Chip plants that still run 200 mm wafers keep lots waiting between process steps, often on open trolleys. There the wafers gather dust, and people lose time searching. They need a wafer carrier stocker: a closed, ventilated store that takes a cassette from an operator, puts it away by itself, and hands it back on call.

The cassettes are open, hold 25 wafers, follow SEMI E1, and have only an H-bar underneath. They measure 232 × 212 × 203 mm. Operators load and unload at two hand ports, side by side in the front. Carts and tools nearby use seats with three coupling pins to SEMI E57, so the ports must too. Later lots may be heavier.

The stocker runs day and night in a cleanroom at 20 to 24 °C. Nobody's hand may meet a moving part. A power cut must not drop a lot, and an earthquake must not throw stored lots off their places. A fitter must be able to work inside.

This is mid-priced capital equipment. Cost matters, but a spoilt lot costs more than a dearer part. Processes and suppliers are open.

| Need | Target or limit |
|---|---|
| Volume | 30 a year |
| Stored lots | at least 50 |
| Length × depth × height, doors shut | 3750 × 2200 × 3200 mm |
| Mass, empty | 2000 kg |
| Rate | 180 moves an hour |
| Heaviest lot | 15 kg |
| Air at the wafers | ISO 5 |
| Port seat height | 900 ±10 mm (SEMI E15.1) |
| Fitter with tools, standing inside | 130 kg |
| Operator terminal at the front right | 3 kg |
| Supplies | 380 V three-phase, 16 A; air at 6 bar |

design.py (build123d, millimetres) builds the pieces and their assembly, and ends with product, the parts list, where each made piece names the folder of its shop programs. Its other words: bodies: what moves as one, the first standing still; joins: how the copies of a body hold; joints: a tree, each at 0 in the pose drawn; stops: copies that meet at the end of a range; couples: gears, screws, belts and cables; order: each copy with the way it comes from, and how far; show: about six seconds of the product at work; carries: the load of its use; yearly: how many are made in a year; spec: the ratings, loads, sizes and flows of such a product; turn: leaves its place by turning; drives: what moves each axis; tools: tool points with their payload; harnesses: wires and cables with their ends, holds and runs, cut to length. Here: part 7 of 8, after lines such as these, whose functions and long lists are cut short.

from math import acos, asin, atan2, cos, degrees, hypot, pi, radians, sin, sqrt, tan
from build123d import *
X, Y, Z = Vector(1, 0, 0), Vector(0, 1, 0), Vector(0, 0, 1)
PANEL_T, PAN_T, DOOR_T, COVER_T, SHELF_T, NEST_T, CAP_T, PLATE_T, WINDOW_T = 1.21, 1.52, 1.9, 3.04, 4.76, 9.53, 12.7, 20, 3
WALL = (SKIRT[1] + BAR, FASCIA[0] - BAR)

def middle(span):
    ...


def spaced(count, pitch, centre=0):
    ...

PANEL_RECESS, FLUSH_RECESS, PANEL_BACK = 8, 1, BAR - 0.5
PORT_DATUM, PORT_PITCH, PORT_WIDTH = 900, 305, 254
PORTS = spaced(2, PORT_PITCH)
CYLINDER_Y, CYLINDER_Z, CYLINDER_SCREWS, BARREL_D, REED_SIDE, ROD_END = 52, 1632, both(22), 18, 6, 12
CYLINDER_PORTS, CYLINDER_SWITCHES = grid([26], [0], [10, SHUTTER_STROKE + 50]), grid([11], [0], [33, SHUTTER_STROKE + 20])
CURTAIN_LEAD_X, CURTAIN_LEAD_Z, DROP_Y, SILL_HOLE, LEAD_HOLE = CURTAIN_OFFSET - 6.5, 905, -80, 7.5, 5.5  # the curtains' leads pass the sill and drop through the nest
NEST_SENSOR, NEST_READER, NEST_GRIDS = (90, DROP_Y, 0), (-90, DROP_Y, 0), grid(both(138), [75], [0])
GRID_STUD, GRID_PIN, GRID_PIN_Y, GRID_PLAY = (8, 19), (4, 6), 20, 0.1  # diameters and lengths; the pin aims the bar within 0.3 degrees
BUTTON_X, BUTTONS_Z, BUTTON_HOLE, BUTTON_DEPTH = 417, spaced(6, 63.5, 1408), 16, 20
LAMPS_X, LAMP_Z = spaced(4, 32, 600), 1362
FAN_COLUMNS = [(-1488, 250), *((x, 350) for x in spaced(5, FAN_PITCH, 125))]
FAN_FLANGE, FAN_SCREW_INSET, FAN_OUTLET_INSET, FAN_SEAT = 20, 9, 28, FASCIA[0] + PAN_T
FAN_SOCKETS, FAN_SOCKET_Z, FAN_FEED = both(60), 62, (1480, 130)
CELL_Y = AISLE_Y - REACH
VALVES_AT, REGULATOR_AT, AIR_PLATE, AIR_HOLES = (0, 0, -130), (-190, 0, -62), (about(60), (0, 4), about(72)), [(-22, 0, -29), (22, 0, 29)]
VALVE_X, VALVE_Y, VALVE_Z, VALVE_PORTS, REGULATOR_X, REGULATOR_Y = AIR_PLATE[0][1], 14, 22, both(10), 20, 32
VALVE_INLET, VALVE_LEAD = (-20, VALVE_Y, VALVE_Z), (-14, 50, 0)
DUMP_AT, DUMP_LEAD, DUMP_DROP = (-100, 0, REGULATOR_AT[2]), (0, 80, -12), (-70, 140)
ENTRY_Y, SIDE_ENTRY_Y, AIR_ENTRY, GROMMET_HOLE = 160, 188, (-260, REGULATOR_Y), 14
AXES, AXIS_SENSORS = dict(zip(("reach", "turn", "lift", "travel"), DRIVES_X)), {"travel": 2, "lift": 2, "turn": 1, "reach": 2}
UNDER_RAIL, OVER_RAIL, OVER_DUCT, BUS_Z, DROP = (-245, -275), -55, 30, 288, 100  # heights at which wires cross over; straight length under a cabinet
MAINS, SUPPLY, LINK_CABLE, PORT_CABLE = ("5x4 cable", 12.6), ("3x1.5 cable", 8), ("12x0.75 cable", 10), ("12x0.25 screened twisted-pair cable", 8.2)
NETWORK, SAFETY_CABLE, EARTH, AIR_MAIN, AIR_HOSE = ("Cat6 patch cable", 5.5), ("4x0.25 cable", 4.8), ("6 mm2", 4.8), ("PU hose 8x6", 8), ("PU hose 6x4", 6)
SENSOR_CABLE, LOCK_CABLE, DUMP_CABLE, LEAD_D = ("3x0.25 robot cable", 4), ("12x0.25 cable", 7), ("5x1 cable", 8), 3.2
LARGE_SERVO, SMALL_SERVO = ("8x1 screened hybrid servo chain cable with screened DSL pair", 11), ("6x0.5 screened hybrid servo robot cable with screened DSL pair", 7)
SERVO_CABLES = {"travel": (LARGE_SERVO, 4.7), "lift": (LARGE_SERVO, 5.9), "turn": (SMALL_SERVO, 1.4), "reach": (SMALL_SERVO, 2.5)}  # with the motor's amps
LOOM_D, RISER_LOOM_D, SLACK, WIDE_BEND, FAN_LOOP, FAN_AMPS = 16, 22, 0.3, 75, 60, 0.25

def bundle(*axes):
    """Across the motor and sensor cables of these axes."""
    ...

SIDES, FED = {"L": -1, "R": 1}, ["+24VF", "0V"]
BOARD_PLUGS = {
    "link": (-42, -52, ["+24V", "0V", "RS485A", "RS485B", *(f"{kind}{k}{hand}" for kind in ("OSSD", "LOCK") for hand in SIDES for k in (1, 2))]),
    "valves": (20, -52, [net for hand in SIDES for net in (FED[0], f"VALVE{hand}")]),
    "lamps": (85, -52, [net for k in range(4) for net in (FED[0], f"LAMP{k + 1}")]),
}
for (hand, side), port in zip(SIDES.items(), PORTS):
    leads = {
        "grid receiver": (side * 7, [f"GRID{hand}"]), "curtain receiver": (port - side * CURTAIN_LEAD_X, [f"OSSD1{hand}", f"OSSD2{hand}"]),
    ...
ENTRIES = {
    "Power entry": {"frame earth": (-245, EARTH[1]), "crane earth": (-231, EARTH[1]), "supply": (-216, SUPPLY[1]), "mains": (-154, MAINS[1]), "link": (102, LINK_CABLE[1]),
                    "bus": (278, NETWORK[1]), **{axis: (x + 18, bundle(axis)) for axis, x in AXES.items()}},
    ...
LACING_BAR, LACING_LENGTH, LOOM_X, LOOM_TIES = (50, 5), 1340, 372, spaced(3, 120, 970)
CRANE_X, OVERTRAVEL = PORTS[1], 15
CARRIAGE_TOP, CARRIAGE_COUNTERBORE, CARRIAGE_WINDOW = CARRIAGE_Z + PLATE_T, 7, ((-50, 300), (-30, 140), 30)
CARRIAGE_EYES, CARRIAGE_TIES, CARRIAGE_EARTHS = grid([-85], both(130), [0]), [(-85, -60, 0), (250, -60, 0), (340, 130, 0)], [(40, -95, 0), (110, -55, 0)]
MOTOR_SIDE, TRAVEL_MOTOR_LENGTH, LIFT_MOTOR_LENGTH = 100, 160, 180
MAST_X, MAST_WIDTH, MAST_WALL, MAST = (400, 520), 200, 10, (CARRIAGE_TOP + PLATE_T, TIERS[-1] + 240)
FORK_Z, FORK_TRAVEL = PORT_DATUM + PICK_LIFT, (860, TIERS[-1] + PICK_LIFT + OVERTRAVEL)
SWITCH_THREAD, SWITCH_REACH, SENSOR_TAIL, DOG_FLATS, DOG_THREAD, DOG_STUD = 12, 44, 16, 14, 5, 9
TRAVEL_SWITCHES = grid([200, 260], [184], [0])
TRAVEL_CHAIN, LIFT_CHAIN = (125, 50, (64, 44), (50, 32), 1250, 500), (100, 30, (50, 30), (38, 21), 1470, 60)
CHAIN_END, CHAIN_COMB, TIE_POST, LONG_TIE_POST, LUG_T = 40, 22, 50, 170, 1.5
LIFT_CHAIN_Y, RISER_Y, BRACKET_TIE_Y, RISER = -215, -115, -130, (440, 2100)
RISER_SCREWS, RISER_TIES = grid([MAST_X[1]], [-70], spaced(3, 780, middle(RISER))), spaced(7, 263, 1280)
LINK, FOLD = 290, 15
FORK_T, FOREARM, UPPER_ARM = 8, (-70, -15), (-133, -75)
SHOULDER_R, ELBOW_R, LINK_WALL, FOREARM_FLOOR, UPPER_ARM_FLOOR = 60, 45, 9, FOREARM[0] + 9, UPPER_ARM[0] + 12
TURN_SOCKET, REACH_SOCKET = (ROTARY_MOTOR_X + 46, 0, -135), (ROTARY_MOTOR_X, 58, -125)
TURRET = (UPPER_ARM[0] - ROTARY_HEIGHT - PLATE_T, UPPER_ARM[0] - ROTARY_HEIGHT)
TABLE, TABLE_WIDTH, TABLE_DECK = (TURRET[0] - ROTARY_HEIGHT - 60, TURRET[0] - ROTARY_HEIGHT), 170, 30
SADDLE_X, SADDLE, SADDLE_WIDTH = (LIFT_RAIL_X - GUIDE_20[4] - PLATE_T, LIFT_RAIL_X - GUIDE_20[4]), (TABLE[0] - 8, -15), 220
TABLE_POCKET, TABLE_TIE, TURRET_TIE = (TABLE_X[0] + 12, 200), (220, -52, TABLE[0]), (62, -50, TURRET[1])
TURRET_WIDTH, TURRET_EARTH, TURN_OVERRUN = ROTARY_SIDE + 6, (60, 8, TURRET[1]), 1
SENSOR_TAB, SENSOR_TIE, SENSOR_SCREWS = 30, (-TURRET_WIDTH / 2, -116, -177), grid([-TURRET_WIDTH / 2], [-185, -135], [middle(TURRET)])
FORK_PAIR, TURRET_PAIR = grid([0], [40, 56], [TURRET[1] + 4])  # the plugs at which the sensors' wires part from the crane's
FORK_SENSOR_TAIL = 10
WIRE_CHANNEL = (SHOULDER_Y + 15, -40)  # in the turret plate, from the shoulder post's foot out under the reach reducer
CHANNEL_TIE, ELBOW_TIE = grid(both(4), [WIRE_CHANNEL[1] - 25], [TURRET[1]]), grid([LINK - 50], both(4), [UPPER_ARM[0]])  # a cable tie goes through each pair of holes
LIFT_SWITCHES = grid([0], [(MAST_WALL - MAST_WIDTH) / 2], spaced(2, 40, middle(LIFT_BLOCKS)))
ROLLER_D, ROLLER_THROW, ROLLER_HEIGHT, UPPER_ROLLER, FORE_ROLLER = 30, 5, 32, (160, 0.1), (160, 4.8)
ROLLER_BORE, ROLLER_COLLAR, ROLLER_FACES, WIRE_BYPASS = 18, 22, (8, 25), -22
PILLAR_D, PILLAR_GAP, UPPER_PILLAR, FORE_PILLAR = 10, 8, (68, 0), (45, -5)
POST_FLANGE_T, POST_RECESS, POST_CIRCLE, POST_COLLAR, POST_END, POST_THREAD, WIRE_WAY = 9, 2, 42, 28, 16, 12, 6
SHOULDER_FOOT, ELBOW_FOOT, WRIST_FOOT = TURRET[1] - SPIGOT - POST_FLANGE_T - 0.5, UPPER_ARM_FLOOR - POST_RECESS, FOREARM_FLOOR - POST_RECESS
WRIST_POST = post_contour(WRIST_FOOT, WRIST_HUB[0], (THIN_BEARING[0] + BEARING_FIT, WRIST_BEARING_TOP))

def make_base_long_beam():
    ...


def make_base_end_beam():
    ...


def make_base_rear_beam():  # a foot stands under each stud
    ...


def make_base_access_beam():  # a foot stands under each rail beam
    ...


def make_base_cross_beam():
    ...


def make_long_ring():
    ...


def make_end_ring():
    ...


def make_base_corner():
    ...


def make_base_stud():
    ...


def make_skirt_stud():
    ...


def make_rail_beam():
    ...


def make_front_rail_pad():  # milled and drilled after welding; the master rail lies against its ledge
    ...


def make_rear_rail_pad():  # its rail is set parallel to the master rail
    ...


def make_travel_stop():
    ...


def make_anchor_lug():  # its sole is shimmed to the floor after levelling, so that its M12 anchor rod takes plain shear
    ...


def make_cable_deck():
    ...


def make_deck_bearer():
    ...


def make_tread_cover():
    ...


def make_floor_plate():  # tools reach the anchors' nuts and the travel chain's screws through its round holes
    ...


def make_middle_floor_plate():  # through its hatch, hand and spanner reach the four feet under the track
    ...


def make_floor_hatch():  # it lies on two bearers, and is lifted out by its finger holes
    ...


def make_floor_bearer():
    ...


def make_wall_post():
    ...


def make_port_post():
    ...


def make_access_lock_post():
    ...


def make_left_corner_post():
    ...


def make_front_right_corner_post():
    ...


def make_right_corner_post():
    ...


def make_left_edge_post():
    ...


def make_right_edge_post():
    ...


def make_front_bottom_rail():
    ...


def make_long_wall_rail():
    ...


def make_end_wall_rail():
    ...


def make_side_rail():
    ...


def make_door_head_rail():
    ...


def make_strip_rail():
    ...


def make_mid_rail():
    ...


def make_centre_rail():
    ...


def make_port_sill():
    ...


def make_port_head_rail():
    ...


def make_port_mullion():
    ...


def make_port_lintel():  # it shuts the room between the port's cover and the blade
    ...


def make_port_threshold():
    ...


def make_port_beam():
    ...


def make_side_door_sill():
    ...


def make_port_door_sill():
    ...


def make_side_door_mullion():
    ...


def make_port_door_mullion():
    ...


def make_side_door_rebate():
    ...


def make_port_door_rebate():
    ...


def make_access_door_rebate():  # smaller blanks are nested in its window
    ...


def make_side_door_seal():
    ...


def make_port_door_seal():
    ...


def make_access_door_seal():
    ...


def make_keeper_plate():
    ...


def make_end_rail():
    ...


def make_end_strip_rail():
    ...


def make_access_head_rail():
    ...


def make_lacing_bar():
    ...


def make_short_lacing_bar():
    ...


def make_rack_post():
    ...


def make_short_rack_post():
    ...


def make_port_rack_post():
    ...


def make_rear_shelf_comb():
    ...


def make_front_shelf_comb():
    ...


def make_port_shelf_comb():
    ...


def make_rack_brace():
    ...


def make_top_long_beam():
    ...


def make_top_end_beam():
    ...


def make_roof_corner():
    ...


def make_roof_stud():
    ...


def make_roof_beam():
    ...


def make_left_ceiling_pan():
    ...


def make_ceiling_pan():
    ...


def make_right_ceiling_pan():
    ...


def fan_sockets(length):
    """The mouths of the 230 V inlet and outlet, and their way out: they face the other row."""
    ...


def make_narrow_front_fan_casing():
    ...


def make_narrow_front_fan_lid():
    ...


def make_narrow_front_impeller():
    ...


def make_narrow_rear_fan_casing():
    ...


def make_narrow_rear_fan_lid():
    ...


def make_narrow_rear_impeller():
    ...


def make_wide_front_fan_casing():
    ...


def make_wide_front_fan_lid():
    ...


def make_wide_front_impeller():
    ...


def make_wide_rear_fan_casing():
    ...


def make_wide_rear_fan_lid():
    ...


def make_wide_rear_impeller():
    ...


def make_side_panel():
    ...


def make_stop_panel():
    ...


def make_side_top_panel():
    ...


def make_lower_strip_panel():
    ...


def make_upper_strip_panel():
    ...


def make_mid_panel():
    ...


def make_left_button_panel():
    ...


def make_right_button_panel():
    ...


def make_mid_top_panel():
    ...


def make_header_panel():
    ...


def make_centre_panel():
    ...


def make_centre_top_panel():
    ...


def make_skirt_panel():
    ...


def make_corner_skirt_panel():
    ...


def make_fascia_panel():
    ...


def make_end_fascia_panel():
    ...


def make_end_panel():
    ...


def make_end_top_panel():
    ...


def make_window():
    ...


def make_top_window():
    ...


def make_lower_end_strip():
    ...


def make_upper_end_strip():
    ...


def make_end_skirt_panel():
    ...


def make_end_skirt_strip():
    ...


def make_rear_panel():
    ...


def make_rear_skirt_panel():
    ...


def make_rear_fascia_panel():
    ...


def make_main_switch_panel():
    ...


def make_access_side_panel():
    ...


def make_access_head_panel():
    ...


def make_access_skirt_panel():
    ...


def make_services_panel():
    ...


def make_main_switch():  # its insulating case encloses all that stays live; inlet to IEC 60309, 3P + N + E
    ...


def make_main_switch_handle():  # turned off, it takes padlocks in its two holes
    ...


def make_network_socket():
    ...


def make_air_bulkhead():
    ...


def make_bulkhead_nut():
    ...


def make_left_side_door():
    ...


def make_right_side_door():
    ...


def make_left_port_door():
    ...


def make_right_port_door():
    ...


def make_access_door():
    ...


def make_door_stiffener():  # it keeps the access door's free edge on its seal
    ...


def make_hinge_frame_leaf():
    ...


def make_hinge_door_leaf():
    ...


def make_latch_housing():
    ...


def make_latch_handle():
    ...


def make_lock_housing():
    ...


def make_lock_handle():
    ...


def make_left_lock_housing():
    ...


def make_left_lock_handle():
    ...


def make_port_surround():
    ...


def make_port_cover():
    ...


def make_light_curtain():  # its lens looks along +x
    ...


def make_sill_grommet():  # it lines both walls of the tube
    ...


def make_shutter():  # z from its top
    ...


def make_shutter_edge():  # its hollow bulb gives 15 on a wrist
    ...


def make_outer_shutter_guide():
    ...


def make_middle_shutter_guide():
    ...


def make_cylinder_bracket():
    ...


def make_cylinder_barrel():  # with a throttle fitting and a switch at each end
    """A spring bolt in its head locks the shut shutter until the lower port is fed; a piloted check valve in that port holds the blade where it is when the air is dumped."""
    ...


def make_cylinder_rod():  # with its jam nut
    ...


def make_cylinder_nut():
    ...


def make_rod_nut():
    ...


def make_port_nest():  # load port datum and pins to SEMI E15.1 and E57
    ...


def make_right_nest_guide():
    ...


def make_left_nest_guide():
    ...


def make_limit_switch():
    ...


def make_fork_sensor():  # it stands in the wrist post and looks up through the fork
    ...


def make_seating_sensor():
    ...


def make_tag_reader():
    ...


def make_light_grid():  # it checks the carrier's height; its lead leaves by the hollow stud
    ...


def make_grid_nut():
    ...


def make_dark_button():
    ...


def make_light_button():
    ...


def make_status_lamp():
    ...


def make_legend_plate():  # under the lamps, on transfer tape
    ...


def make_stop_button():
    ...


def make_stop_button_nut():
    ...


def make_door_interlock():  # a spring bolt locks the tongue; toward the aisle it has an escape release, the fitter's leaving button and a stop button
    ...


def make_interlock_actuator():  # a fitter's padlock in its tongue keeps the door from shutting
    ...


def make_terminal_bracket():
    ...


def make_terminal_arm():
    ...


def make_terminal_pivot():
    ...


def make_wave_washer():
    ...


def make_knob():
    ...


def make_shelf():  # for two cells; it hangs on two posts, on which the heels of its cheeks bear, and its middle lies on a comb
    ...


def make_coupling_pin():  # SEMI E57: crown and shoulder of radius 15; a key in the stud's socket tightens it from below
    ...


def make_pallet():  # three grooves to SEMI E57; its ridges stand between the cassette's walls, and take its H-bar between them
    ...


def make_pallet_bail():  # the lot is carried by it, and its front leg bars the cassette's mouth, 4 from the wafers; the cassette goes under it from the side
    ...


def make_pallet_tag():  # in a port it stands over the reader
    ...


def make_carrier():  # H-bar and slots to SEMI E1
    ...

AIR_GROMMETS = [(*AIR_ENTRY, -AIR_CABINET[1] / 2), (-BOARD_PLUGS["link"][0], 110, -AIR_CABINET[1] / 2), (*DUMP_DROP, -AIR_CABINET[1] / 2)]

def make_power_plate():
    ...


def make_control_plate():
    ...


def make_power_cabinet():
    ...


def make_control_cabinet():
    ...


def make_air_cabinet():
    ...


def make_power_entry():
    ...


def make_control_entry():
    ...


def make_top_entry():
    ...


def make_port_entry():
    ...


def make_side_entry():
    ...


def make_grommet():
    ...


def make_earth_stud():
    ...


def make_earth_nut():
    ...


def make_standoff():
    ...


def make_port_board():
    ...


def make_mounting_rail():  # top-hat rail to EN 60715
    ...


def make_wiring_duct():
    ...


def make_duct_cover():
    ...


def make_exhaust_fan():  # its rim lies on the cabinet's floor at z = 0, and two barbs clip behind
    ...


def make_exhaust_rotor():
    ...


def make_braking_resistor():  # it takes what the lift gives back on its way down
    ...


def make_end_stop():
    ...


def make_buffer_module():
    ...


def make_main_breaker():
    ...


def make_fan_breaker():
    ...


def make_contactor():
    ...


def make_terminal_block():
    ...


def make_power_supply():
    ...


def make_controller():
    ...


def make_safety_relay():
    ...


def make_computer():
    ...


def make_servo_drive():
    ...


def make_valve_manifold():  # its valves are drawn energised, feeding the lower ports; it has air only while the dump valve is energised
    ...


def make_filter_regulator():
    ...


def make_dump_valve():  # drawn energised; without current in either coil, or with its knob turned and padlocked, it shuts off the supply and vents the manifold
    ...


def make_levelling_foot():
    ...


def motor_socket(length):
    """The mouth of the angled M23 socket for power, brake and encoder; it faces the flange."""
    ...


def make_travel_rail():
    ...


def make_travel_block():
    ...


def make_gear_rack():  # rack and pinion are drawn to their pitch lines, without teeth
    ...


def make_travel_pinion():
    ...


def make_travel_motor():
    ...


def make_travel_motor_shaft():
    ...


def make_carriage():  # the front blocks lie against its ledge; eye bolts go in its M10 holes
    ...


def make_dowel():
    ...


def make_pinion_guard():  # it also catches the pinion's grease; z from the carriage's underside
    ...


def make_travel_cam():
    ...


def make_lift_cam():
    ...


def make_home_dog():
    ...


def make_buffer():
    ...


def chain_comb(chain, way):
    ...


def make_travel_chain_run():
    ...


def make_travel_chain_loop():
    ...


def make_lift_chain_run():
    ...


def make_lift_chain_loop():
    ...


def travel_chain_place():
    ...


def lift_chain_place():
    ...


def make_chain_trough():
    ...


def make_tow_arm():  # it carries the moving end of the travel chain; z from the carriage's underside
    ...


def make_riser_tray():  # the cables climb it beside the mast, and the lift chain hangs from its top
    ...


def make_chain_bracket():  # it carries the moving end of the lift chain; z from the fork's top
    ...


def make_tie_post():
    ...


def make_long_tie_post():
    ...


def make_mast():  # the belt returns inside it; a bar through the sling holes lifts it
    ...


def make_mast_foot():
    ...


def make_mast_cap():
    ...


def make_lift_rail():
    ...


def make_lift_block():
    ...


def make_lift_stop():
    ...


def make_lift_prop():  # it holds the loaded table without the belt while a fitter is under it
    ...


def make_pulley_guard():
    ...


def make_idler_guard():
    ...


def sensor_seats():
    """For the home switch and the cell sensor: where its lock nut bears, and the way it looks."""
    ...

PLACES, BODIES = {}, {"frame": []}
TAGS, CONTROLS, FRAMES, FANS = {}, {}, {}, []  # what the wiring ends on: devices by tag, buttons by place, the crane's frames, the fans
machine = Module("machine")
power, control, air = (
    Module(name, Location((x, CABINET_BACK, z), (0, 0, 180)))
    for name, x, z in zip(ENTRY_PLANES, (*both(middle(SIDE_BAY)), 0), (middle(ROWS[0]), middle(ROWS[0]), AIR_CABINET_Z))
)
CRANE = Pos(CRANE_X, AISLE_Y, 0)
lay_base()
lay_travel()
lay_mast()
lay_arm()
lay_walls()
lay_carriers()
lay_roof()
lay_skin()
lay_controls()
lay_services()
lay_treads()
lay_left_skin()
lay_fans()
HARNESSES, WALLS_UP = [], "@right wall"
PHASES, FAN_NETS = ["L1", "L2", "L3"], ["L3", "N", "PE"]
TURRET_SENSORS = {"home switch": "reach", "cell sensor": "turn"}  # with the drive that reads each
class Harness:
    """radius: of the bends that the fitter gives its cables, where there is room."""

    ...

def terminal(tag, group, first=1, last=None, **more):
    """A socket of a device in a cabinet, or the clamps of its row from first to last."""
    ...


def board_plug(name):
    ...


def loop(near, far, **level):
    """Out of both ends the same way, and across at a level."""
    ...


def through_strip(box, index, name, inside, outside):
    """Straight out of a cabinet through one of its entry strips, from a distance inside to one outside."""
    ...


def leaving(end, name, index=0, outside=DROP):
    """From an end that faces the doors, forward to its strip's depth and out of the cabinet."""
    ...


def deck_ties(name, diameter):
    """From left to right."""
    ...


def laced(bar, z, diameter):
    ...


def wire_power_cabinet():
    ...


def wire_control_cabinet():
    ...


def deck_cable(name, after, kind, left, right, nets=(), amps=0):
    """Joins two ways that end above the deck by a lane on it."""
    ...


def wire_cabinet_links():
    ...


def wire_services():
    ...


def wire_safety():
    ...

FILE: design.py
def wire_fans():
    """A daisy chain: along the front row to the left, and along the rear row back."""
    after, sockets = FANS[0][1], []
    for unit, casing, length in FANS[-2::-2] + FANS[1::2]:
        mouths, out = fan_sockets(length)
        pair = zip(("in", "out"), mouths[::-round(out.Y)])
        sockets += [unit.end(f"fan {len(sockets) // 2 + 1} {name}", casing, "M12 power 3", mouth, out, keyed="pins in, sockets out") for name, mouth in pair]
    feed, first = terminal("X3", "top", 1, 3), sockets[0]
    ties = [laced(2, z, SUPPLY[1]) for z in spaced(5, 290, 2020)]
    z, bend = FAN_SEAT + FAN_SOCKET_Z, first.to(y=first.start.Y + FAN_LOOP)
    way = [feed.to(z=OVER_RAIL), feed.to(y=ENTRY_Y, z=OVER_RAIL), *through_strip(control, 1, "fans", 50, 200), ties[0].to(z=ties[0].start.Z - 60), *ties]
    way += [ties[-1].to(z=WALL[1] - 75), [*FAN_FEED, WALL[1] - 20], [*FAN_FEED, z], [FAN_FEED[0], bend[1], z], bend]
    Harness("Fan feed", after, FAN_LOOP).run(feed, *way, first).cable(SUPPLY, FAN_NETS, FAN_AMPS * len(FANS))
    for k, (near, far) in enumerate(zip(sockets[1::2], sockets[2::2]), 1):
        bends = [end.to(y=end.start.Y + FAN_LOOP * end.entry["out"][1]) for end in (near, far)]
        bow = [[bends[0][0] + FAN_LOOP, (bends[0][1] + bends[1][1]) / 2, z]] if k == len(FAN_COLUMNS) else []
        Harness(f"Fan link {k}", after, FAN_LOOP).run(near, bends[0], *bow, bends[1], far).cable(SUPPLY, FAN_NETS, FAN_AMPS * (len(FANS) - k))


def wire_port_sensors():
    for k, ((hand, side), port) in enumerate(zip(SIDES.items(), PORTS)):
        nest, ends = machine.at(Pos(port, CELL_Y, PORT_DATUM)), {}
        for name, piece, (x, y, _) in (("seating sensor", "Seating sensor", NEST_SENSOR), ("reader", "Tag reader", NEST_READER)):
            ends[name] = [nest.end(f"{name} {hand}", f"{piece}-{k + 1}", "lead", (x, y, -NEST_T - SENSOR_TAIL), -Z)]
        for n, way in enumerate((-1, 1)):
            role, number = "sender" if way == side else "receiver", 2 * k + n + 1
            bar = nest.end(f"grid {role} {hand}", f"Light grid-{number}", "lead", Vector(NEST_GRIDS[n]) - GRID_STUD[1] * Z, -Z)
            ends[f"grid {role}"] = [bar.to(y=DROP_Y + 25, z=-41), bar.to(z=-41), bar]
            bar = nest.end(f"curtain {role} {hand}", f"Light curtain-{number}", "lead", (way * CURTAIN_LEAD_X, -COVER_T - CELL_Y, CURTAIN_LEAD_Z - PORT_DATUM), Y)
            ends[f"curtain {role}"] = [bar.to(y=DROP_Y, z=-25), bar.to(y=DROP_Y, z=14), bar.to(y=2 * DROP_Y), bar]
        for name, way in ends.items():
            name = f"{name} {hand}"
            nets = BOARD_PLUGS[name][2]
            sleeve = {"cover": "sleeve"} if name.startswith("curtain") else {}  # against the edges of the sill's holes
            lead = Harness(f"Lead of {name}", "@air cabinet", 18).run(*leaving(board_plug(name), name, 0, 20), *way, **sleeve)
            lead.cable((f"{len(nets)}x0.14 {'screened cable' if 'reader' in name else 'cable'}", LEAD_D), nets, 0.1)


def wire_port_loom(k, hand, side):
    """Buttons, lamps, reed switches and hoses of one port go up its lacing bar together."""
    loom, port = Harness(f"Port loom {hand}", "Status lamp-1", WIDE_BEND), PORTS[k]
    ties = [laced(k, z, LOOM_D) for z in (*LOOM_TIES, *(z - 40 for z in BUTTONS_Z), CYLINDER_Z - 40)]

    def rising(name):
        """Out of the cabinet's side; the lowest goes furthest."""
        way = through_strip(air, k + 1, name, 30, 95 - 9 * list(ENTRIES["Side entry"]).index(name))
        return [*way, ties[0].to(z=LOOM_TIES[0] - 70), ties[0]]

    def plugged(name, **cover):
        plug = board_plug(name)
        loom.run(plug, plug.to(y=SIDE_ENTRY_Y), *rising(name.removesuffix(f" {hand}")), **cover)
        return plug

    loom.run(*ties, cover="spiral")
    plug = plugged(f"buttons {hand}", cover="ties")
    for n, (z, tie) in enumerate(zip(BUTTONS_Z, ties[len(LOOM_TIES):])):
        button = machine.end(f"button {n + 1}", CONTROLS[side * BUTTON_X, z], "solder", (side * BUTTON_X, PANEL_RECESS + BUTTON_DEPTH, z), Y, pitch=4)
        loom.run(tie, tie.to(z=z - 20), button.to(y=55), button)
        loom.wires("AWG24", BOARD_PLUGS[f"buttons {hand}"][2][3 * n:3 * n + 3], 0.02, range(3 * n + 1, 3 * n + 4), ends=(plug, button))
    if side > 0:
        plug, tie = plugged("lamps", cover="ties"), ties[len(LOOM_TIES) + 1]
        pad_hold = machine.hold((LAMPS_X[0] - 40, PANEL_RECESS + PANEL_T + 2.5, LAMP_Z - 40), X, by="tape", on="Right button panel-1")
        loom.run(tie, tie.to(z=tie.start.Z + 12), tie.to(x=BUTTON_X + 20, z=tie.start.Z + 12), pad_hold.to(x=pad_hold.start.X - 25), pad_hold)
        for n, x in enumerate(LAMPS_X):
            lamp = machine.end(f"lamp {n + 1}", f"Status lamp-{n + 1}", "solder", (x, PANEL_RECESS + BUTTON_DEPTH, LAMP_Z), Y, pitch=6)
            loom.run(pad_hold, pad_hold.to(x=x - 15), lamp.to(y=55, z=LAMP_Z - 25), lamp.to(y=55), lamp)
            loom.wires("AWG24", BOARD_PLUGS["lamps"][2][2 * n:2 * n + 2], 0.02, (2 * n + 1, 2 * n + 2), ends=(plug, lamp))

    # The cylinder's frame, with x toward the loom
    cylinder, barrel = machine.at(Location((port, CYLINDER_Y, CYLINDER_Z), (0, 0, 90 - 90 * side))), f"Cylinder barrel-{k + 1}"
    fork = cylinder.hold((LOOM_X - PORTS[1] - 50, 0, CYLINDER_PORTS[0][2]), X)
    straps = [cylinder.hold(((BARREL_D + AIR_HOSE[1] + LEAD_D) / 2, 0, z), Z, tie=barrel) for z in (130, 240)]
    loom.run(ties[-1], ties[-1].to(z=fork.to()[2]), fork.to(x=fork.start.X + 15), fork)
    loom.run(fork, fork.to(x=110), straps[0].to(z=90), *straps)
    for n, (state, fitting, reed) in enumerate(zip(("shut", "open"), CYLINDER_PORTS, CYLINDER_SWITCHES)):
        valve = air.end(f"valve {n + 1}", "Valve manifold-1", "fitting", Vector(VALVES_AT) + (-side * VALVE_X, VALVE_Y, VALVE_PORTS[n]), -side * X)
        loom.run(valve, valve.to(-side * 110), valve.to(-side * 110, SIDE_ENTRY_Y), *rising(f"hose {n}"))
        plug = plugged(f"{state} switch {hand}")
        inlet = cylinder.end(f"cylinder {n + 1}", barrel, "fitting", fitting, X)
        switch = cylinder.end(f"{state} switch", barrel, "lead", Vector(reed) + X * REED_SIDE / 2, X)
        if n:
            for end in (inlet, switch):
                loom.run(straps[-1], straps[-1].to(z=260), end.to(x=end.start.X + 65), end)
        else:
            loom.run(fork, inlet).run(fork, fork.to(x=90), switch.to(x=45), switch)
        loom.cable(AIR_HOSE, ends=(valve, inlet))
        nets = BOARD_PLUGS[f"{state} switch {hand}"][2]
        loom.cable((f"{len(nets)}x0.14 cable", LEAD_D), nets, 0.01, ends=(plug, switch))


def wire_valves():
    after, plug = "Button screw M3x6-1", board_plug("valves")
    coils = air.end("valve coils", "Valve manifold-1", "lead", Vector(VALVES_AT) + VALVE_LEAD, Y)
    Harness("Valve lead", after).run(*loop(plug, coils, y=80)).cable(("4x0.14 cable", LEAD_D), BOARD_PLUGS["valves"][2], 0.05)
    regulator = air.end("regulator out", "Filter regulator-1", "fitting", Vector(REGULATOR_AT) + (REGULATOR_X, REGULATOR_Y, 0), X)
    manifold = air.end("manifold", "Valve manifold-1", "fitting", Vector(VALVES_AT) + VALVE_INLET, Z)
    inlet, outlet = (air.end(f"dump {name}", "Dump valve-1", "fitting", Vector(DUMP_AT) + (side * REGULATOR_X, REGULATOR_Y, 0), side * X) for name, side in (("in", -1), ("out", 1)))
    Harness("Dump hose", after).run(regulator, inlet).cable(AIR_HOSE)
    Harness("Valve hose", after).run(outlet, manifold.to(z=DUMP_AT[2]), manifold).cable(AIR_HOSE)
    coil, (x, y, z) = air.end("dump coils", "Dump valve-1", "lead", Vector(DUMP_AT) + DUMP_LEAD, Y), AIR_GROMMETS[2]
    left = [coil, coil.to(y=y), coil.to(x, y, z + 40), coil.to(x, y, z - DROP)]
    relay = terminal("A1", "dump", fitted_in_place=True)
    right = [relay, relay.to(y=ENTRY_Y + 22), *through_strip(control, 0, "dump", 50, DROP)]
    deck_cable("dump", WALLS_UP, DUMP_CABLE, left, right, ["+24V", "0V", "AIR1", "AIR2", "VENTED"], 0.1)


def through_chain(module, name, chain):
    """The two combs of an energy chain, and the cable's length between them."""
    fixed, moving = (module.hold(chain_comb(chain, way), X, tie=f"{name} chain {part}-1") for way, part in ((-1, "run"), (1, "loop")))
    return fixed, round(pi * chain[0] - fixed.start.X - moving.start.X), moving

def wire_crane():
    loom, crane, lift, turret = Harness("Crane", WALLS_UP, WIDE_BEND), machine.at(CRANE), FRAMES["lift"], FRAMES["turret"]

    # From the drives to the travel chain
    lane, drives = [deck_ties("crane", bundle(*list(AXIS_SENSORS)[:k]))[k] for k in range(1, 5)], {}
    earth = terminal("X1", "front", 2, 2)
    drops = [(leaving(earth, "crane earth"), lane[-1])]
    for (axis, sensors), tie in zip(AXIS_SENSORS.items(), lane):
        drives[axis] = [terminal(axis, group, fitted_in_place=True) for group in ("motor", "sensor 0", "sensor 1")[:1 + sensors]]
        inside, *way = through_strip(power, 0, axis, 200, DROP)
        for end in drives[axis]:
            loom.run(end, end.to(z=-25), inside, way[0])
        drops.append((way, tie))
    for way, tie in drops:
        loom.run(*way, tie.to(x=way[-1][0]), tie)
    fixed, length, moving = through_chain(crane.at(travel_chain_place()), "Travel", TRAVEL_CHAIN)
    loom.run(*lane, lane[-1].to(x=lane[-1].start.X + 60), fixed.to(x=fixed.start.X - 100), fixed, cover="ties")
    loom.free(fixed, length, moving, chain=True)

    # On the carriage
    served = zip(CARRIAGE_TIES, (X, X, Y), (AXES, ("lift", "turn", "reach"), ["lift"]))
    posts = [crane.hold((x, y, CARRIAGE_TOP + TIE_POST + bundle(*axes) / 2), along, tie=f"Tie post-{k + 1}") for k, ((x, y, _), along, axes) in enumerate(served)]
    z = posts[0].start.Z
    loom.run(moving, moving.to(x=moving.start.X - 100), posts[0].to(x=-260), *posts[:2], posts[1].to(x=posts[2].start.X), posts[2], cover="ties")
    lug, onward = (crane.end(f"carriage earth {k + 1}", "Carriage-1", "ring M6", Vector(CARRIAGE_EARTHS[k]) + CARRIAGE_TOP * Z, way, Z) for k, way in enumerate((-X, X)))
    loom.run(posts[0], posts[0].to(x=-55), lug.to(x=0, z=CARRIAGE_TOP + EARTH[1] / 2), lug).wires(f"{EARTH[0]} flex", ["PE"], 0, ends=(earth, lug))
    loom.run(posts[1], posts[1].to(x=220), onward.to(x=155, z=CARRIAGE_TOP + 3), onward)
    motors = {axis: FRAMES[axis + " motor"].end(f"{axis} motor plug", f"{axis.capitalize()} motor-1", "M23 8", motor_socket(length), -Z)
              for axis, length in (("travel", TRAVEL_MOTOR_LENGTH), ("lift", LIFT_MOTOR_LENGTH))}
    loom.run(posts[0], posts[0].to(x=-30), motors["travel"].to(z=TIE_POST), motors["travel"])
    loom.run(posts[2], posts[2].to(y=165), motors["lift"].to(z=motors["lift"].start.Z - 35), motors["lift"])
    switches = {"travel": [crane.end(f"travel switch {k + 1}", f"Limit switch-{k + 1}", "lead", (x, y, CARRIAGE_TOP + SENSOR_TAIL), Z) for k, (x, y, _) in enumerate(TRAVEL_SWITCHES)]}
    for switch in switches["travel"]:
        loom.run(posts[2], posts[2].to(y=switch.start.Y), switch.to(z=z), switch)

    # Up the riser and down the lift chain
    riser = [crane.hold((MAST_X[1] - RISER_LOOM_D / 2, RISER_Y, height), Z, tie="Riser tray-1") for height in RISER_TIES]
    fixed, length, moving = through_chain(crane.at(lift_chain_place()), "Lift", LIFT_CHAIN)
    x, y, top = riser[0].start.X, RISER_Y - 35, fixed.to(x=fixed.start.X - 70)
    round_mast = [posts[1].to(x=310), posts[1].to(380, y, z), riser[0].to(y=y, z=z), riser[0].to(y=y, z=RISER[0] - 35), riser[0].to(z=RISER[0] + 20)]
    loom.run(posts[1], *round_mast, *riser, riser[-1].to(z=top[2]), top, fixed, cover="ties")
    loom.free(fixed, length, moving, chain=True)

    # On the lift table
    top = moving.to(x=moving.start.X - 60)
    bracket = lift.hold((x - 2 * LIFT_CHAIN[0], BRACKET_TIE_Y, middle(TABLE)), Z, tie="Chain bracket-1")
    loom.run(moving, top, bracket.to(z=top[2] - FORK_Z), bracket, cover="ties")
    switches["lift"] = [lift.end(f"lift switch {k + 1}", f"Limit switch-{k + 3}", "lead", (SADDLE_X[0] - SENSOR_TAIL, y, height), -X) for k, (_, y, height) in enumerate(LIFT_SWITCHES)]
    for switch in switches["lift"]:
        loom.run(moving, switch.to(top[0] - CRANE_X, LIFT_CHAIN_Y), switch.to(top[0] - CRANE_X), switch)
    motors["turn"] = lift.end("turn motor plug", "Turn reducer-1", "M17 6", Vector(TURN_SOCKET) + TABLE[1] * Z, X, Y)
    loom.run(bracket, bracket.to(z=motors["turn"].start.Z), motors["turn"].to(x=motors["turn"].start.X + 60), motors["turn"])
    stand = TIE_POST + bundle("reach") / 2
    table = lift.hold(Vector(TABLE_TIE) - (stand + LONG_TIE_POST - TIE_POST) * Z, X, tie="Long tie post-1")
    loom.run(bracket, bracket.to(z=table.start.Z), table.to(x=table.start.X + 25), table, cover="ties")

    # Along the turn axis to the turret: 91 degrees each way on 366 mm are 249 degrees a metre
    upper = turret.hold(Vector(TURRET_TIE) + stand * Z, (X - Y).normalized(), tie="Tie post-4")
    loom.run(table, table.to(x=75), table.to(0, 0), lift.point((0, 0, TABLE[1])), upper.to(0, 0), upper)
    motors["reach"] = FRAMES["shoulder"].end("reach motor plug", "Reach reducer-1", "M17 6", Vector(REACH_SOCKET) + TURRET[1] * Z, Z)
    side = upper.to(100, -88)
    loom.run(upper, side, turret.point((100, -190, TURRET[1])), motors["reach"].to(z=TURRET[0]), motors["reach"])
    fork = turret.end("fork sensor", "Turret plate-1", "JST SM 3", FORK_PAIR, X, Y, mates="Arm.turret")
    sensors = turret.end("turret sensors", "Turret plate-1", "JST SM 6", TURRET_PAIR, X, Y, mates="Turret sensors.turret", fitted_in_place=True)
    pads = [turret.hold((x, y, TURRET[1] + z), X, by="tape", on="Turret plate-1") for (_, y, _), x, z in ((FORK_PAIR, 50, 2.5), (TURRET_PAIR, 38, 4.2))]
    loom.run(upper, upper.to(85, -73), upper.to(115, -40), pads[0].to(x=90), pads[0], fork)
    loom.run(upper, upper.to(90, -78), upper.to(128, -38), pads[1].to(x=90), pads[1], sensors)
    bond = turret.end("turret earth", "Turret plate-1", "ring M6", TURRET_EARTH, (X - Y).normalized(), Z)
    loom.run(upper, upper.to(82, -70), bond.to(98, -30, TURRET[1] + 6), bond).wires("2.5 mm2 flex", ["PE"], 0, ends=(onward, bond))
    switches["reach"] = [fork]
    for k, (name, axis) in enumerate(TURRET_SENSORS.items()):
        loom.cable(SENSOR_CABLE, [*FED, name], 0.02, far_pins=range(3 * k + 1, 3 * k + 4), ends=(drives[axis][-1], sensors))

    for axis, (plug, *inputs) in drives.items():
        kind, amps = SERVO_CABLES[axis]
        nets = [f"{axis} {net}" for net in "UVW"] + ["PE"] + [f"{axis} {net}{pole}" for net in ("DSL", "brake")[:1 + (kind == LARGE_SERVO)] for pole in "+-"]
        loom.cable(kind, nets, amps, ends=(plug, motors[axis]))
        for end, switch in zip(inputs, switches.get(axis, ())):
            loom.cable(SENSOR_CABLE, [*FED, switch.name], 0.02, ends=(end, switch))


def wire_arm():
    """The fork sensor's wires twist in the shoulder post and the elbow post."""
    wires, turret, lie = Harness("Arm", "Fork sensor-1", 5), FRAMES["turret"], 1.1
    plug = turret.end("turret", "Turret plate-1", "JST SM 3", FORK_PAIR, -X, mates="Crane.fork sensor", fitted_in_place=True)
    last = turret.hold((0, CHANNEL_TIE[0][1], SHOULDER_FOOT + lie), Y, tie="Turret plate-1")
    mouth = WIRE_CHANNEL[1] - 5
    wires.dress(plug, plug.to(x=-44), plug.to(-44, mouth), plug.to(0, mouth), last.to(y=mouth), last)
    links = (("Upper arm", SHOULDER_FOOT, UPPER_ARM[1], UPPER_ARM_FLOOR, UPPER_PILLAR), ("Forearm", ELBOW_FOOT, FOREARM[1], FOREARM_FLOOR, FORE_PILLAR))
    for k, (name, foot, top, floor, (x, y)) in enumerate(links):
        arm, copy, after, z = FRAMES[name.lower()], f"{name}-1", f"Tension eccentric-{k + 1}", top - PILLAR_GAP / 2
        pillar = arm.hold((x + PILLAR_D / 2 + lie, y, z - 14), Z, tie=copy, after=after)
        axis = arm.point((0, 0, foot + WIRE_WAY / 2))
        wires.run(last, axis, pillar.to(0, 0, z), pillar.to(z=z), pillar)
        glued = {"by": "glue", "on": copy}
        first, last = (arm.hold((along, 0, floor + lie), X, after=after, **by) for along, by in ((x + 45, glued), (ELBOW_TIE[0][0], glued if k else {"tie": copy})))
        bypass = arm.hold((UPPER_ROLLER[0] + ROLLER_THROW, WIRE_BYPASS, floor + lie), X, after=after, **glued)
        wires.dress(pillar, pillar.to(z=floor + lie), first, first.to(x=x + 55), bypass.to(x=bypass.start.X - 20), bypass, bypass.to(x=bypass.start.X + 20), last.to(x=LINK - 65), last)
    sensor = arm.end("fork sensor", "Fork sensor-1", "lead", (LINK, 0, WRIST_POST[-1][1] - FORK_SENSOR_TAIL), -Z, pitch=1)
    wires.dress(last, sensor.to(z=floor + lie), sensor).wires("AWG28 silicone", [*FED, "fork sensor"], 0.02, ends=(plug, sensor))


def wire_turret_sensors():
    wires, turret = Harness("Turret sensors", "Fork sensor-1"), FRAMES["turret"]
    plug = turret.end("turret", "Turret plate-1", "JST SM 6", TURRET_PAIR, -X, mates="Crane.turret sensors", fitted_in_place=True)
    tie = turret.hold(Vector(SENSOR_TIE) - (COVER_T + 2.2) * X, Y, tie="Sensor bracket-1")
    wires.dress(plug, plug.to(x=-52), plug.to(-52, -25), tie.to(y=-75), tie, cover="sleeve")
    for k, (name, (seat, way)) in enumerate(zip(TURRET_SENSORS, sensor_seats())):
        sensor = turret.end(name, f"{name.capitalize()}-1", "lead", seat - SENSOR_TAIL * way, -way, pitch=1.5)
        behind = sensor.start - 12 * way
        wires.dress(tie, tie.to(y=behind.Y), turret.point(behind), sensor)
        wires.wires("AWG28 silicone", [*FED, name], 0.02, range(3 * k + 1, 3 * k + 4), ends=(plug, sensor))


wire_power_cabinet()
wire_control_cabinet()
wire_cabinet_links()
wire_services()
wire_safety()
wire_fans()
wire_port_sensors()
for number, (hand, side) in enumerate(SIDES.items()):
    wire_port_loom(number, hand, side)
wire_valves()
wire_crane()
wire_arm()
wire_turret_sensors()


def placed(name, piece):
    return [place * piece for place in PLACES[name]]


if __name__ == "__main__":
    assembly = Compound(children=[
        *placed("Base long beam", make_base_long_beam()),  # Base long beam
        *placed("Base end beam", make_base_end_beam()),  # Base end beam
        *placed("Base rear beam", make_base_rear_beam()),  # Base rear beam
        *placed("Base access beam", make_base_access_beam()),  # Base access beam
        *placed("Base cross beam", make_base_cross_beam()),  # Base cross beam
        *placed("Long ring", make_long_ring()),  # Long ring
        *placed("End ring", make_end_ring()),  # End ring
        *placed("Base corner", make_base_corner()),  # Base corner
        *placed("Base stud", make_base_stud()),  # Base stud
        *placed("Skirt stud", make_skirt_stud()),  # Skirt stud
        *placed("Rail beam", make_rail_beam()),  # Rail beam
        *placed("Front rail pad", make_front_rail_pad()),  # Front rail pad
        *placed("Rear rail pad", make_rear_rail_pad()),  # Rear rail pad
        *placed("Travel stop", make_travel_stop()),  # Travel stop
        *placed("Anchor lug", make_anchor_lug()),  # Anchor lug
        *placed("Cable deck", make_cable_deck()),  # Cable deck
        *placed("Deck bearer", make_deck_bearer()),  # Deck bearer
        *placed("Tread cover", make_tread_cover()),  # Tread cover
        *placed("Floor plate", make_floor_plate()),  # Floor plate
        *placed("Middle floor plate", make_middle_floor_plate()),  # Middle floor plate
        *placed("Floor hatch", make_floor_hatch()),  # Floor hatch
        *placed("Floor bearer", make_floor_bearer()),  # Floor bearer
        *placed("Wall post", make_wall_post()),  # Wall post
        *placed("Port post", make_port_post()),  # Port post
        *placed("Access lock post", make_access_lock_post()),  # Access lock post
        *placed("Left corner post", make_left_corner_post()),  # Left corner post
        *placed("Front right corner post", make_front_right_corner_post()),  # Front right corner post
        *placed("Right corner post", make_right_corner_post()),  # Right corner post
        *placed("Left edge post", make_left_edge_post()),  # Left edge post
        *placed("Right edge post", make_right_edge_post()),  # Right edge post
        *placed("Front bottom rail", make_front_bottom_rail()),  # Front bottom rail
        *placed("Long wall rail", make_long_wall_rail()),  # Long wall rail
        *placed("End wall rail", make_end_wall_rail()),  # End wall rail
        *placed("Side rail", make_side_rail()),  # Side rail
        *placed("Door head rail", make_door_head_rail()),  # Door head rail
        *placed("Strip rail", make_strip_rail()),  # Strip rail
        *placed("Mid rail", make_mid_rail()),  # Mid rail
        *placed("Centre rail", make_centre_rail()),  # Centre rail
        *placed("Port sill", make_port_sill()),  # Port sill
        *placed("Port head rail", make_port_head_rail()),  # Port head rail
        *placed("Port mullion", make_port_mullion()),  # Port mullion
        *placed("Port lintel", make_port_lintel()),  # Port lintel
        *placed("Port threshold", make_port_threshold()),  # Port threshold
        *placed("Port beam", make_port_beam()),  # Port beam
        *placed("Side door sill", make_side_door_sill()),  # Side door sill
        *placed("Port door sill", make_port_door_sill()),  # Port door sill
        *placed("Side door mullion", make_side_door_mullion()),  # Side door mullion
        *placed("Port door mullion", make_port_door_mullion()),  # Port door mullion
        *placed("Side door rebate", make_side_door_rebate()),  # Side door rebate
        *placed("Port door rebate", make_port_door_rebate()),  # Port door rebate
        *placed("Access door rebate", make_access_door_rebate()),  # Access door rebate
        *placed("Side door seal", make_side_door_seal()),  # Side door seal
        *placed("Port door seal", make_port_door_seal()),  # Port door seal
        *placed("Access door seal", make_access_door_seal()),  # Access door seal
        *placed("Keeper plate", make_keeper_plate()),  # Keeper plate
        *placed("End rail", make_end_rail()),  # End rail
        *placed("End strip rail", make_end_strip_rail()),  # End strip rail
        *placed("Access head rail", make_access_head_rail()),  # Access head rail
        *placed("Lacing bar", make_lacing_bar()),  # Lacing bar
        *placed("Short lacing bar", make_short_lacing_bar()),  # Short lacing bar
        *placed("Rack post", make_rack_post()),  # Rack post
        *placed("Short rack post", make_short_rack_post()),  # Short rack post
        *placed("Port rack post", make_port_rack_post()),  # Port rack post
        *placed("Rear shelf comb", make_rear_shelf_comb()),  # Rear shelf comb
        *placed("Front shelf comb", make_front_shelf_comb()),  # Front shelf comb
        *placed("Port shelf comb", make_port_shelf_comb()),  # Port shelf comb
        *placed("Rack brace", make_rack_brace()),  # Rack brace
        *placed("Top long beam", make_top_long_beam()),  # Top long beam
        *placed("Top end beam", make_top_end_beam()),  # Top end beam
        *placed("Roof corner", make_roof_corner()),  # Roof corner
        *placed("Roof stud", make_roof_stud()),  # Roof stud
        *placed("Roof beam", make_roof_beam()),  # Roof beam
        *placed("Left ceiling pan", make_left_ceiling_pan()),  # Left ceiling pan
        *placed("Ceiling pan", make_ceiling_pan()),  # Ceiling pan
        *placed("Right ceiling pan", make_right_ceiling_pan()),  # Right ceiling pan
        *placed("Narrow front fan casing", make_narrow_front_fan_casing()),  # Narrow front fan casing
        *placed("Narrow front fan lid", make_narrow_front_fan_lid()),  # Narrow front fan lid
        *placed("Narrow front impeller", make_narrow_front_impeller()),  # Narrow front impeller
        *placed("Narrow rear fan casing", make_narrow_rear_fan_casing()),  # Narrow rear fan casing
        *placed("Narrow rear fan lid", make_narrow_rear_fan_lid()),  # Narrow rear fan lid
        *placed("Narrow rear impeller", make_narrow_rear_impeller()),  # Narrow rear impeller
        *placed("Wide front fan casing", make_wide_front_fan_casing()),  # Wide front fan casing
        *placed("Wide front fan lid", make_wide_front_fan_lid()),  # Wide front fan lid
        *placed("Wide front impeller", make_wide_front_impeller()),  # Wide front impeller
        *placed("Wide rear fan casing", make_wide_rear_fan_casing()),  # Wide rear fan casing
        *placed("Wide rear fan lid", make_wide_rear_fan_lid()),  # Wide rear fan lid
        *placed("Wide rear impeller", make_wide_rear_impeller()),  # Wide rear impeller
        *placed("Side panel", make_side_panel()),  # Side panel
        *placed("Stop panel", make_stop_panel()),  # Stop panel
        *placed("Side top panel", make_side_top_panel()),  # Side top panel
        *placed("Lower strip panel", make_lower_strip_panel()),  # Lower strip panel
        *placed("Upper strip panel", make_upper_strip_panel()),  # Upper strip panel
        *placed("Mid panel", make_mid_panel()),  # Mid panel
        *placed("Left button panel", make_left_button_panel()),  # Left button panel
        *placed("Right button panel", make_right_button_panel()),  # Right button panel
        *placed("Mid top panel", make_mid_top_panel()),  # Mid top panel
        *placed("Header panel", make_header_panel()),  # Header panel
        *placed("Centre panel", make_centre_panel()),  # Centre panel
        *placed("Centre top panel", make_centre_top_panel()),  # Centre top panel
        *placed("Skirt panel", make_skirt_panel()),  # Skirt panel
        *placed("Corner skirt panel", make_corner_skirt_panel()),  # Corner skirt panel
        *placed("Fascia panel", make_fascia_panel()),  # Fascia panel
        *placed("End fascia panel", make_end_fascia_panel()),  # End fascia panel
        *placed("End panel", make_end_panel()),  # End panel
        *placed("End top panel", make_end_top_panel()),  # End top panel
        *placed("Window", make_window()),  # Window
        *placed("Top window", make_top_window()),  # Top window
        *placed("Lower end strip", make_lower_end_strip()),  # Lower end strip
        *placed("Upper end strip", make_upper_end_strip()),  # Upper end strip
        *placed("End skirt panel", make_end_skirt_panel()),  # End skirt panel
        *placed("End skirt strip", make_end_skirt_strip()),  # End skirt strip
        *placed("Rear panel", make_rear_panel()),  # Rear panel
        *placed("Rear skirt panel", make_rear_skirt_panel()),  # Rear skirt panel
        *placed("Rear fascia panel", make_rear_fascia_panel()),  # Rear fascia panel
        *placed("Main switch panel", make_main_switch_panel()),  # Main switch panel
        *placed("Access side panel", make_access_side_panel()),  # Access side panel
        *placed("Access head panel", make_access_head_panel()),  # Access head panel
        *placed("Access skirt panel", make_access_skirt_panel()),  # Access skirt panel
        *placed("Services panel", make_services_panel()),  # Services panel
        *placed("Main switch", make_main_switch()),  # Main switch
        *placed("Main switch handle", make_main_switch_handle()),  # Main switch handle
        *placed("Network socket", make_network_socket()),  # Network socket
        *placed("Air bulkhead", make_air_bulkhead()),  # Air bulkhead
        *placed("Bulkhead nut", make_bulkhead_nut()),  # Bulkhead nut
        *placed("Left side door", make_left_side_door()),  # Left side door
        *placed("Right side door", make_right_side_door()),  # Right side door
        *placed("Left port door", make_left_port_door()),  # Left port door
        *placed("Right port door", make_right_port_door()),  # Right port door
        *placed("Access door", make_access_door()),  # Access door
        *placed("Door stiffener", make_door_stiffener()),  # Door stiffener
        *placed("Hinge frame leaf", make_hinge_frame_leaf()),  # Hinge frame leaf
        *placed("Hinge door leaf", make_hinge_door_leaf()),  # Hinge door leaf
        *placed("Latch housing", make_latch_housing()),  # Latch housing
        *placed("Latch handle", make_latch_handle()),  # Latch handle
        *placed("Lock housing", make_lock_housing()),  # Lock housing
        *placed("Lock handle", make_lock_handle()),  # Lock handle
        *placed("Left lock housing", make_left_lock_housing()),  # Left lock housing
        *placed("Left lock handle", make_left_lock_handle()),  # Left lock handle
        *placed("Port surround", make_port_surround()),  # Port surround
        *placed("Port cover", make_port_cover()),  # Port cover
        *placed("Light curtain", make_light_curtain()),  # Light curtain
        *placed("Sill grommet", make_sill_grommet()),  # Sill grommet
        *placed("Shutter", make_shutter()),  # Shutter
        *placed("Shutter edge", make_shutter_edge()),  # Shutter edge
        *placed("Outer shutter guide", make_outer_shutter_guide()),  # Outer shutter guide
        *placed("Middle shutter guide", make_middle_shutter_guide()),  # Middle shutter guide
        *placed("Cylinder bracket", make_cylinder_bracket()),  # Cylinder bracket
        *placed("Cylinder barrel", make_cylinder_barrel()),  # Cylinder barrel
        *placed("Cylinder rod", make_cylinder_rod()),  # Cylinder rod
        *placed("Cylinder nut", make_cylinder_nut()),  # Cylinder nut
        *placed("Rod nut", make_rod_nut()),  # Rod nut
        *placed("Port nest", make_port_nest()),  # Port nest
        *placed("Left nest guide", make_left_nest_guide()),  # Left nest guide
        *placed("Right nest guide", make_right_nest_guide()),  # Right nest guide
        *placed("Limit switch", make_limit_switch()),  # Limit switch
        *placed("Fork sensor", make_fork_sensor()),  # Fork sensor
        *placed("Seating sensor", make_seating_sensor()),  # Seating sensor
        *placed("Tag reader", make_tag_reader()),  # Tag reader
        *placed("Light grid", make_light_grid()),  # Light grid
        *placed("Grid nut", make_grid_nut()),  # Grid nut
        *placed("Dark button", make_dark_button()),  # Dark button
        *placed("Light button", make_light_button()),  # Light button
        *placed("Status lamp", make_status_lamp()),  # Status lamp
        *placed("Legend plate", make_legend_plate()),  # Legend plate
        *placed("Stop button", make_stop_button()),  # Stop button
        *placed("Stop button nut", make_stop_button_nut()),  # Stop button nut
        *placed("Door interlock", make_door_interlock()),  # Door interlock
        *placed("Interlock actuator", make_interlock_actuator()),  # Interlock actuator
        *placed("Terminal bracket", make_terminal_bracket()),  # Terminal bracket
        *placed("Terminal arm", make_terminal_arm()),  # Terminal arm
        *placed("Terminal pivot", make_terminal_pivot()),  # Terminal pivot
        *placed("Wave washer", make_wave_washer()),  # Wave washer
        *placed("Knob", make_knob()),  # Knob
        *placed("Shelf", make_shelf()),  # Shelf
        *placed("Coupling pin", make_coupling_pin()),  # Coupling pin
        *placed("Pallet", make_pallet()),  # Pallet
        *placed("Pallet bail", make_pallet_bail()),  # Pallet bail
        *placed("Pallet tag", make_pallet_tag()),  # Pallet tag
        *placed("Carrier", make_carrier()),  # Carrier
        *placed("Power cabinet", make_power_cabinet()),  # Power cabinet
        *placed("Control cabinet", make_control_cabinet()),  # Control cabinet
        *placed("Air cabinet", make_air_cabinet()),  # Air cabinet
        *placed("Power plate", make_power_plate()),  # Power plate
        *placed("Control plate", make_control_plate()),  # Control plate
        *placed("Power entry", make_power_entry()),  # Power entry
        *placed("Control entry", make_control_entry()),  # Control entry
        *placed("Top entry", make_top_entry()),  # Top entry
        *placed("Port entry", make_port_entry()),  # Port entry
        *placed("Side entry", make_side_entry()),  # Side entry
        *placed("Grommet", make_grommet()),  # Grommet
        *placed("Earth stud", make_earth_stud()),  # Earth stud
        *placed("Earth nut", make_earth_nut()),  # Earth nut
        *placed("Standoff", make_standoff()),  # Standoff
        *placed("Port board", make_port_board()),  # Port board
        *placed("Mounting rail", make_mounting_rail()),  # Mounting rail
        *placed("Wiring duct", make_wiring_duct()),  # Wiring duct
        *placed("Duct cover", make_duct_cover()),  # Duct cover
        *placed("Exhaust fan", make_exhaust_fan()),  # Exhaust fan
        *placed("Exhaust rotor", make_exhaust_rotor()),  # Exhaust rotor
        *placed("Braking resistor", make_braking_resistor()),  # Braking resistor
        *placed("End stop", make_end_stop()),  # End stop
        *placed("Buffer module", make_buffer_module()),  # Buffer module
        *placed("Main breaker", make_main_breaker()),  # Main breaker
        *placed("Fan breaker", make_fan_breaker()),  # Fan breaker
        *placed("Contactor", make_contactor()),  # Contactor
        *placed("Terminal block", make_terminal_block()),  # Terminal block
        *placed("Power supply", make_power_supply()),  # Power supply
        *placed("Controller", make_controller()),  # Controller
        *placed("Safety relay", make_safety_relay()),  # Safety relay
        *placed("Computer", make_computer()),  # Computer
        *placed("Servo drive", make_servo_drive()),  # Servo drive
        *placed("Valve manifold", make_valve_manifold()),  # Valve manifold
        *placed("Filter regulator", make_filter_regulator()),  # Filter regulator
        *placed("Dump valve", make_dump_valve()),  # Dump valve
        *placed("Levelling foot", make_levelling_foot()),  # Levelling foot
        *placed("Travel rail", make_travel_rail()),  # Travel rail
        *placed("Travel block", make_travel_block()),  # Travel block
        *placed("Gear rack", make_gear_rack()),  # Gear rack
        *placed("Travel pinion", make_travel_pinion()),  # Travel pinion
        *placed("Travel motor", make_travel_motor()),  # Travel motor
        *placed("Travel motor shaft", make_travel_motor_shaft()),  # Travel motor shaft
        *placed("Carriage", make_carriage()),  # Carriage
        *placed("Dowel", make_dowel()),  # Dowel
        *placed("Pinion guard", make_pinion_guard()),  # Pinion guard
        *placed("Travel cam", make_travel_cam()),  # Travel cam
        *placed("Lift cam", make_lift_cam()),  # Lift cam
        *placed("Home dog", make_home_dog()),  # Home dog
        *placed("Buffer", make_buffer()),  # Buffer
        *placed("Chain trough", make_chain_trough()),  # Chain trough
        *placed("Tow arm", make_tow_arm()),  # Tow arm
        *placed("Riser tray", make_riser_tray()),  # Riser tray
        *placed("Chain bracket", make_chain_bracket()),  # Chain bracket
        *placed("Travel chain run", make_travel_chain_run()),  # Travel chain run
        *placed("Travel chain loop", make_travel_chain_loop()),  # Travel chain loop
        *placed("Lift chain run", make_lift_chain_run()),  # Lift chain run
        *placed("Lift chain loop", make_lift_chain_loop()),  # Lift chain loop
        *placed("Tie post", make_tie_post()),  # Tie post
        *placed("Long tie post", make_long_tie_post()),  # Long tie post
        *placed("Mast", make_mast()),  # Mast
        *placed("Mast foot", make_mast_foot()),  # Mast foot
        *placed("Mast cap", make_mast_cap()),  # Mast cap
        *placed("Lift rail", make_lift_rail()),  # Lift rail
        *placed("Lift block", make_lift_block()),  # Lift block
        *placed("Lift stop", make_lift_stop()),  # Lift stop
        *placed("Lift prop", make_lift_prop()),  # Lift prop
        *placed("Pulley guard", make_pulley_guard()),  # Pulley guard
        *placed("Idler guard", make_idler_guard()),  # Idler guard
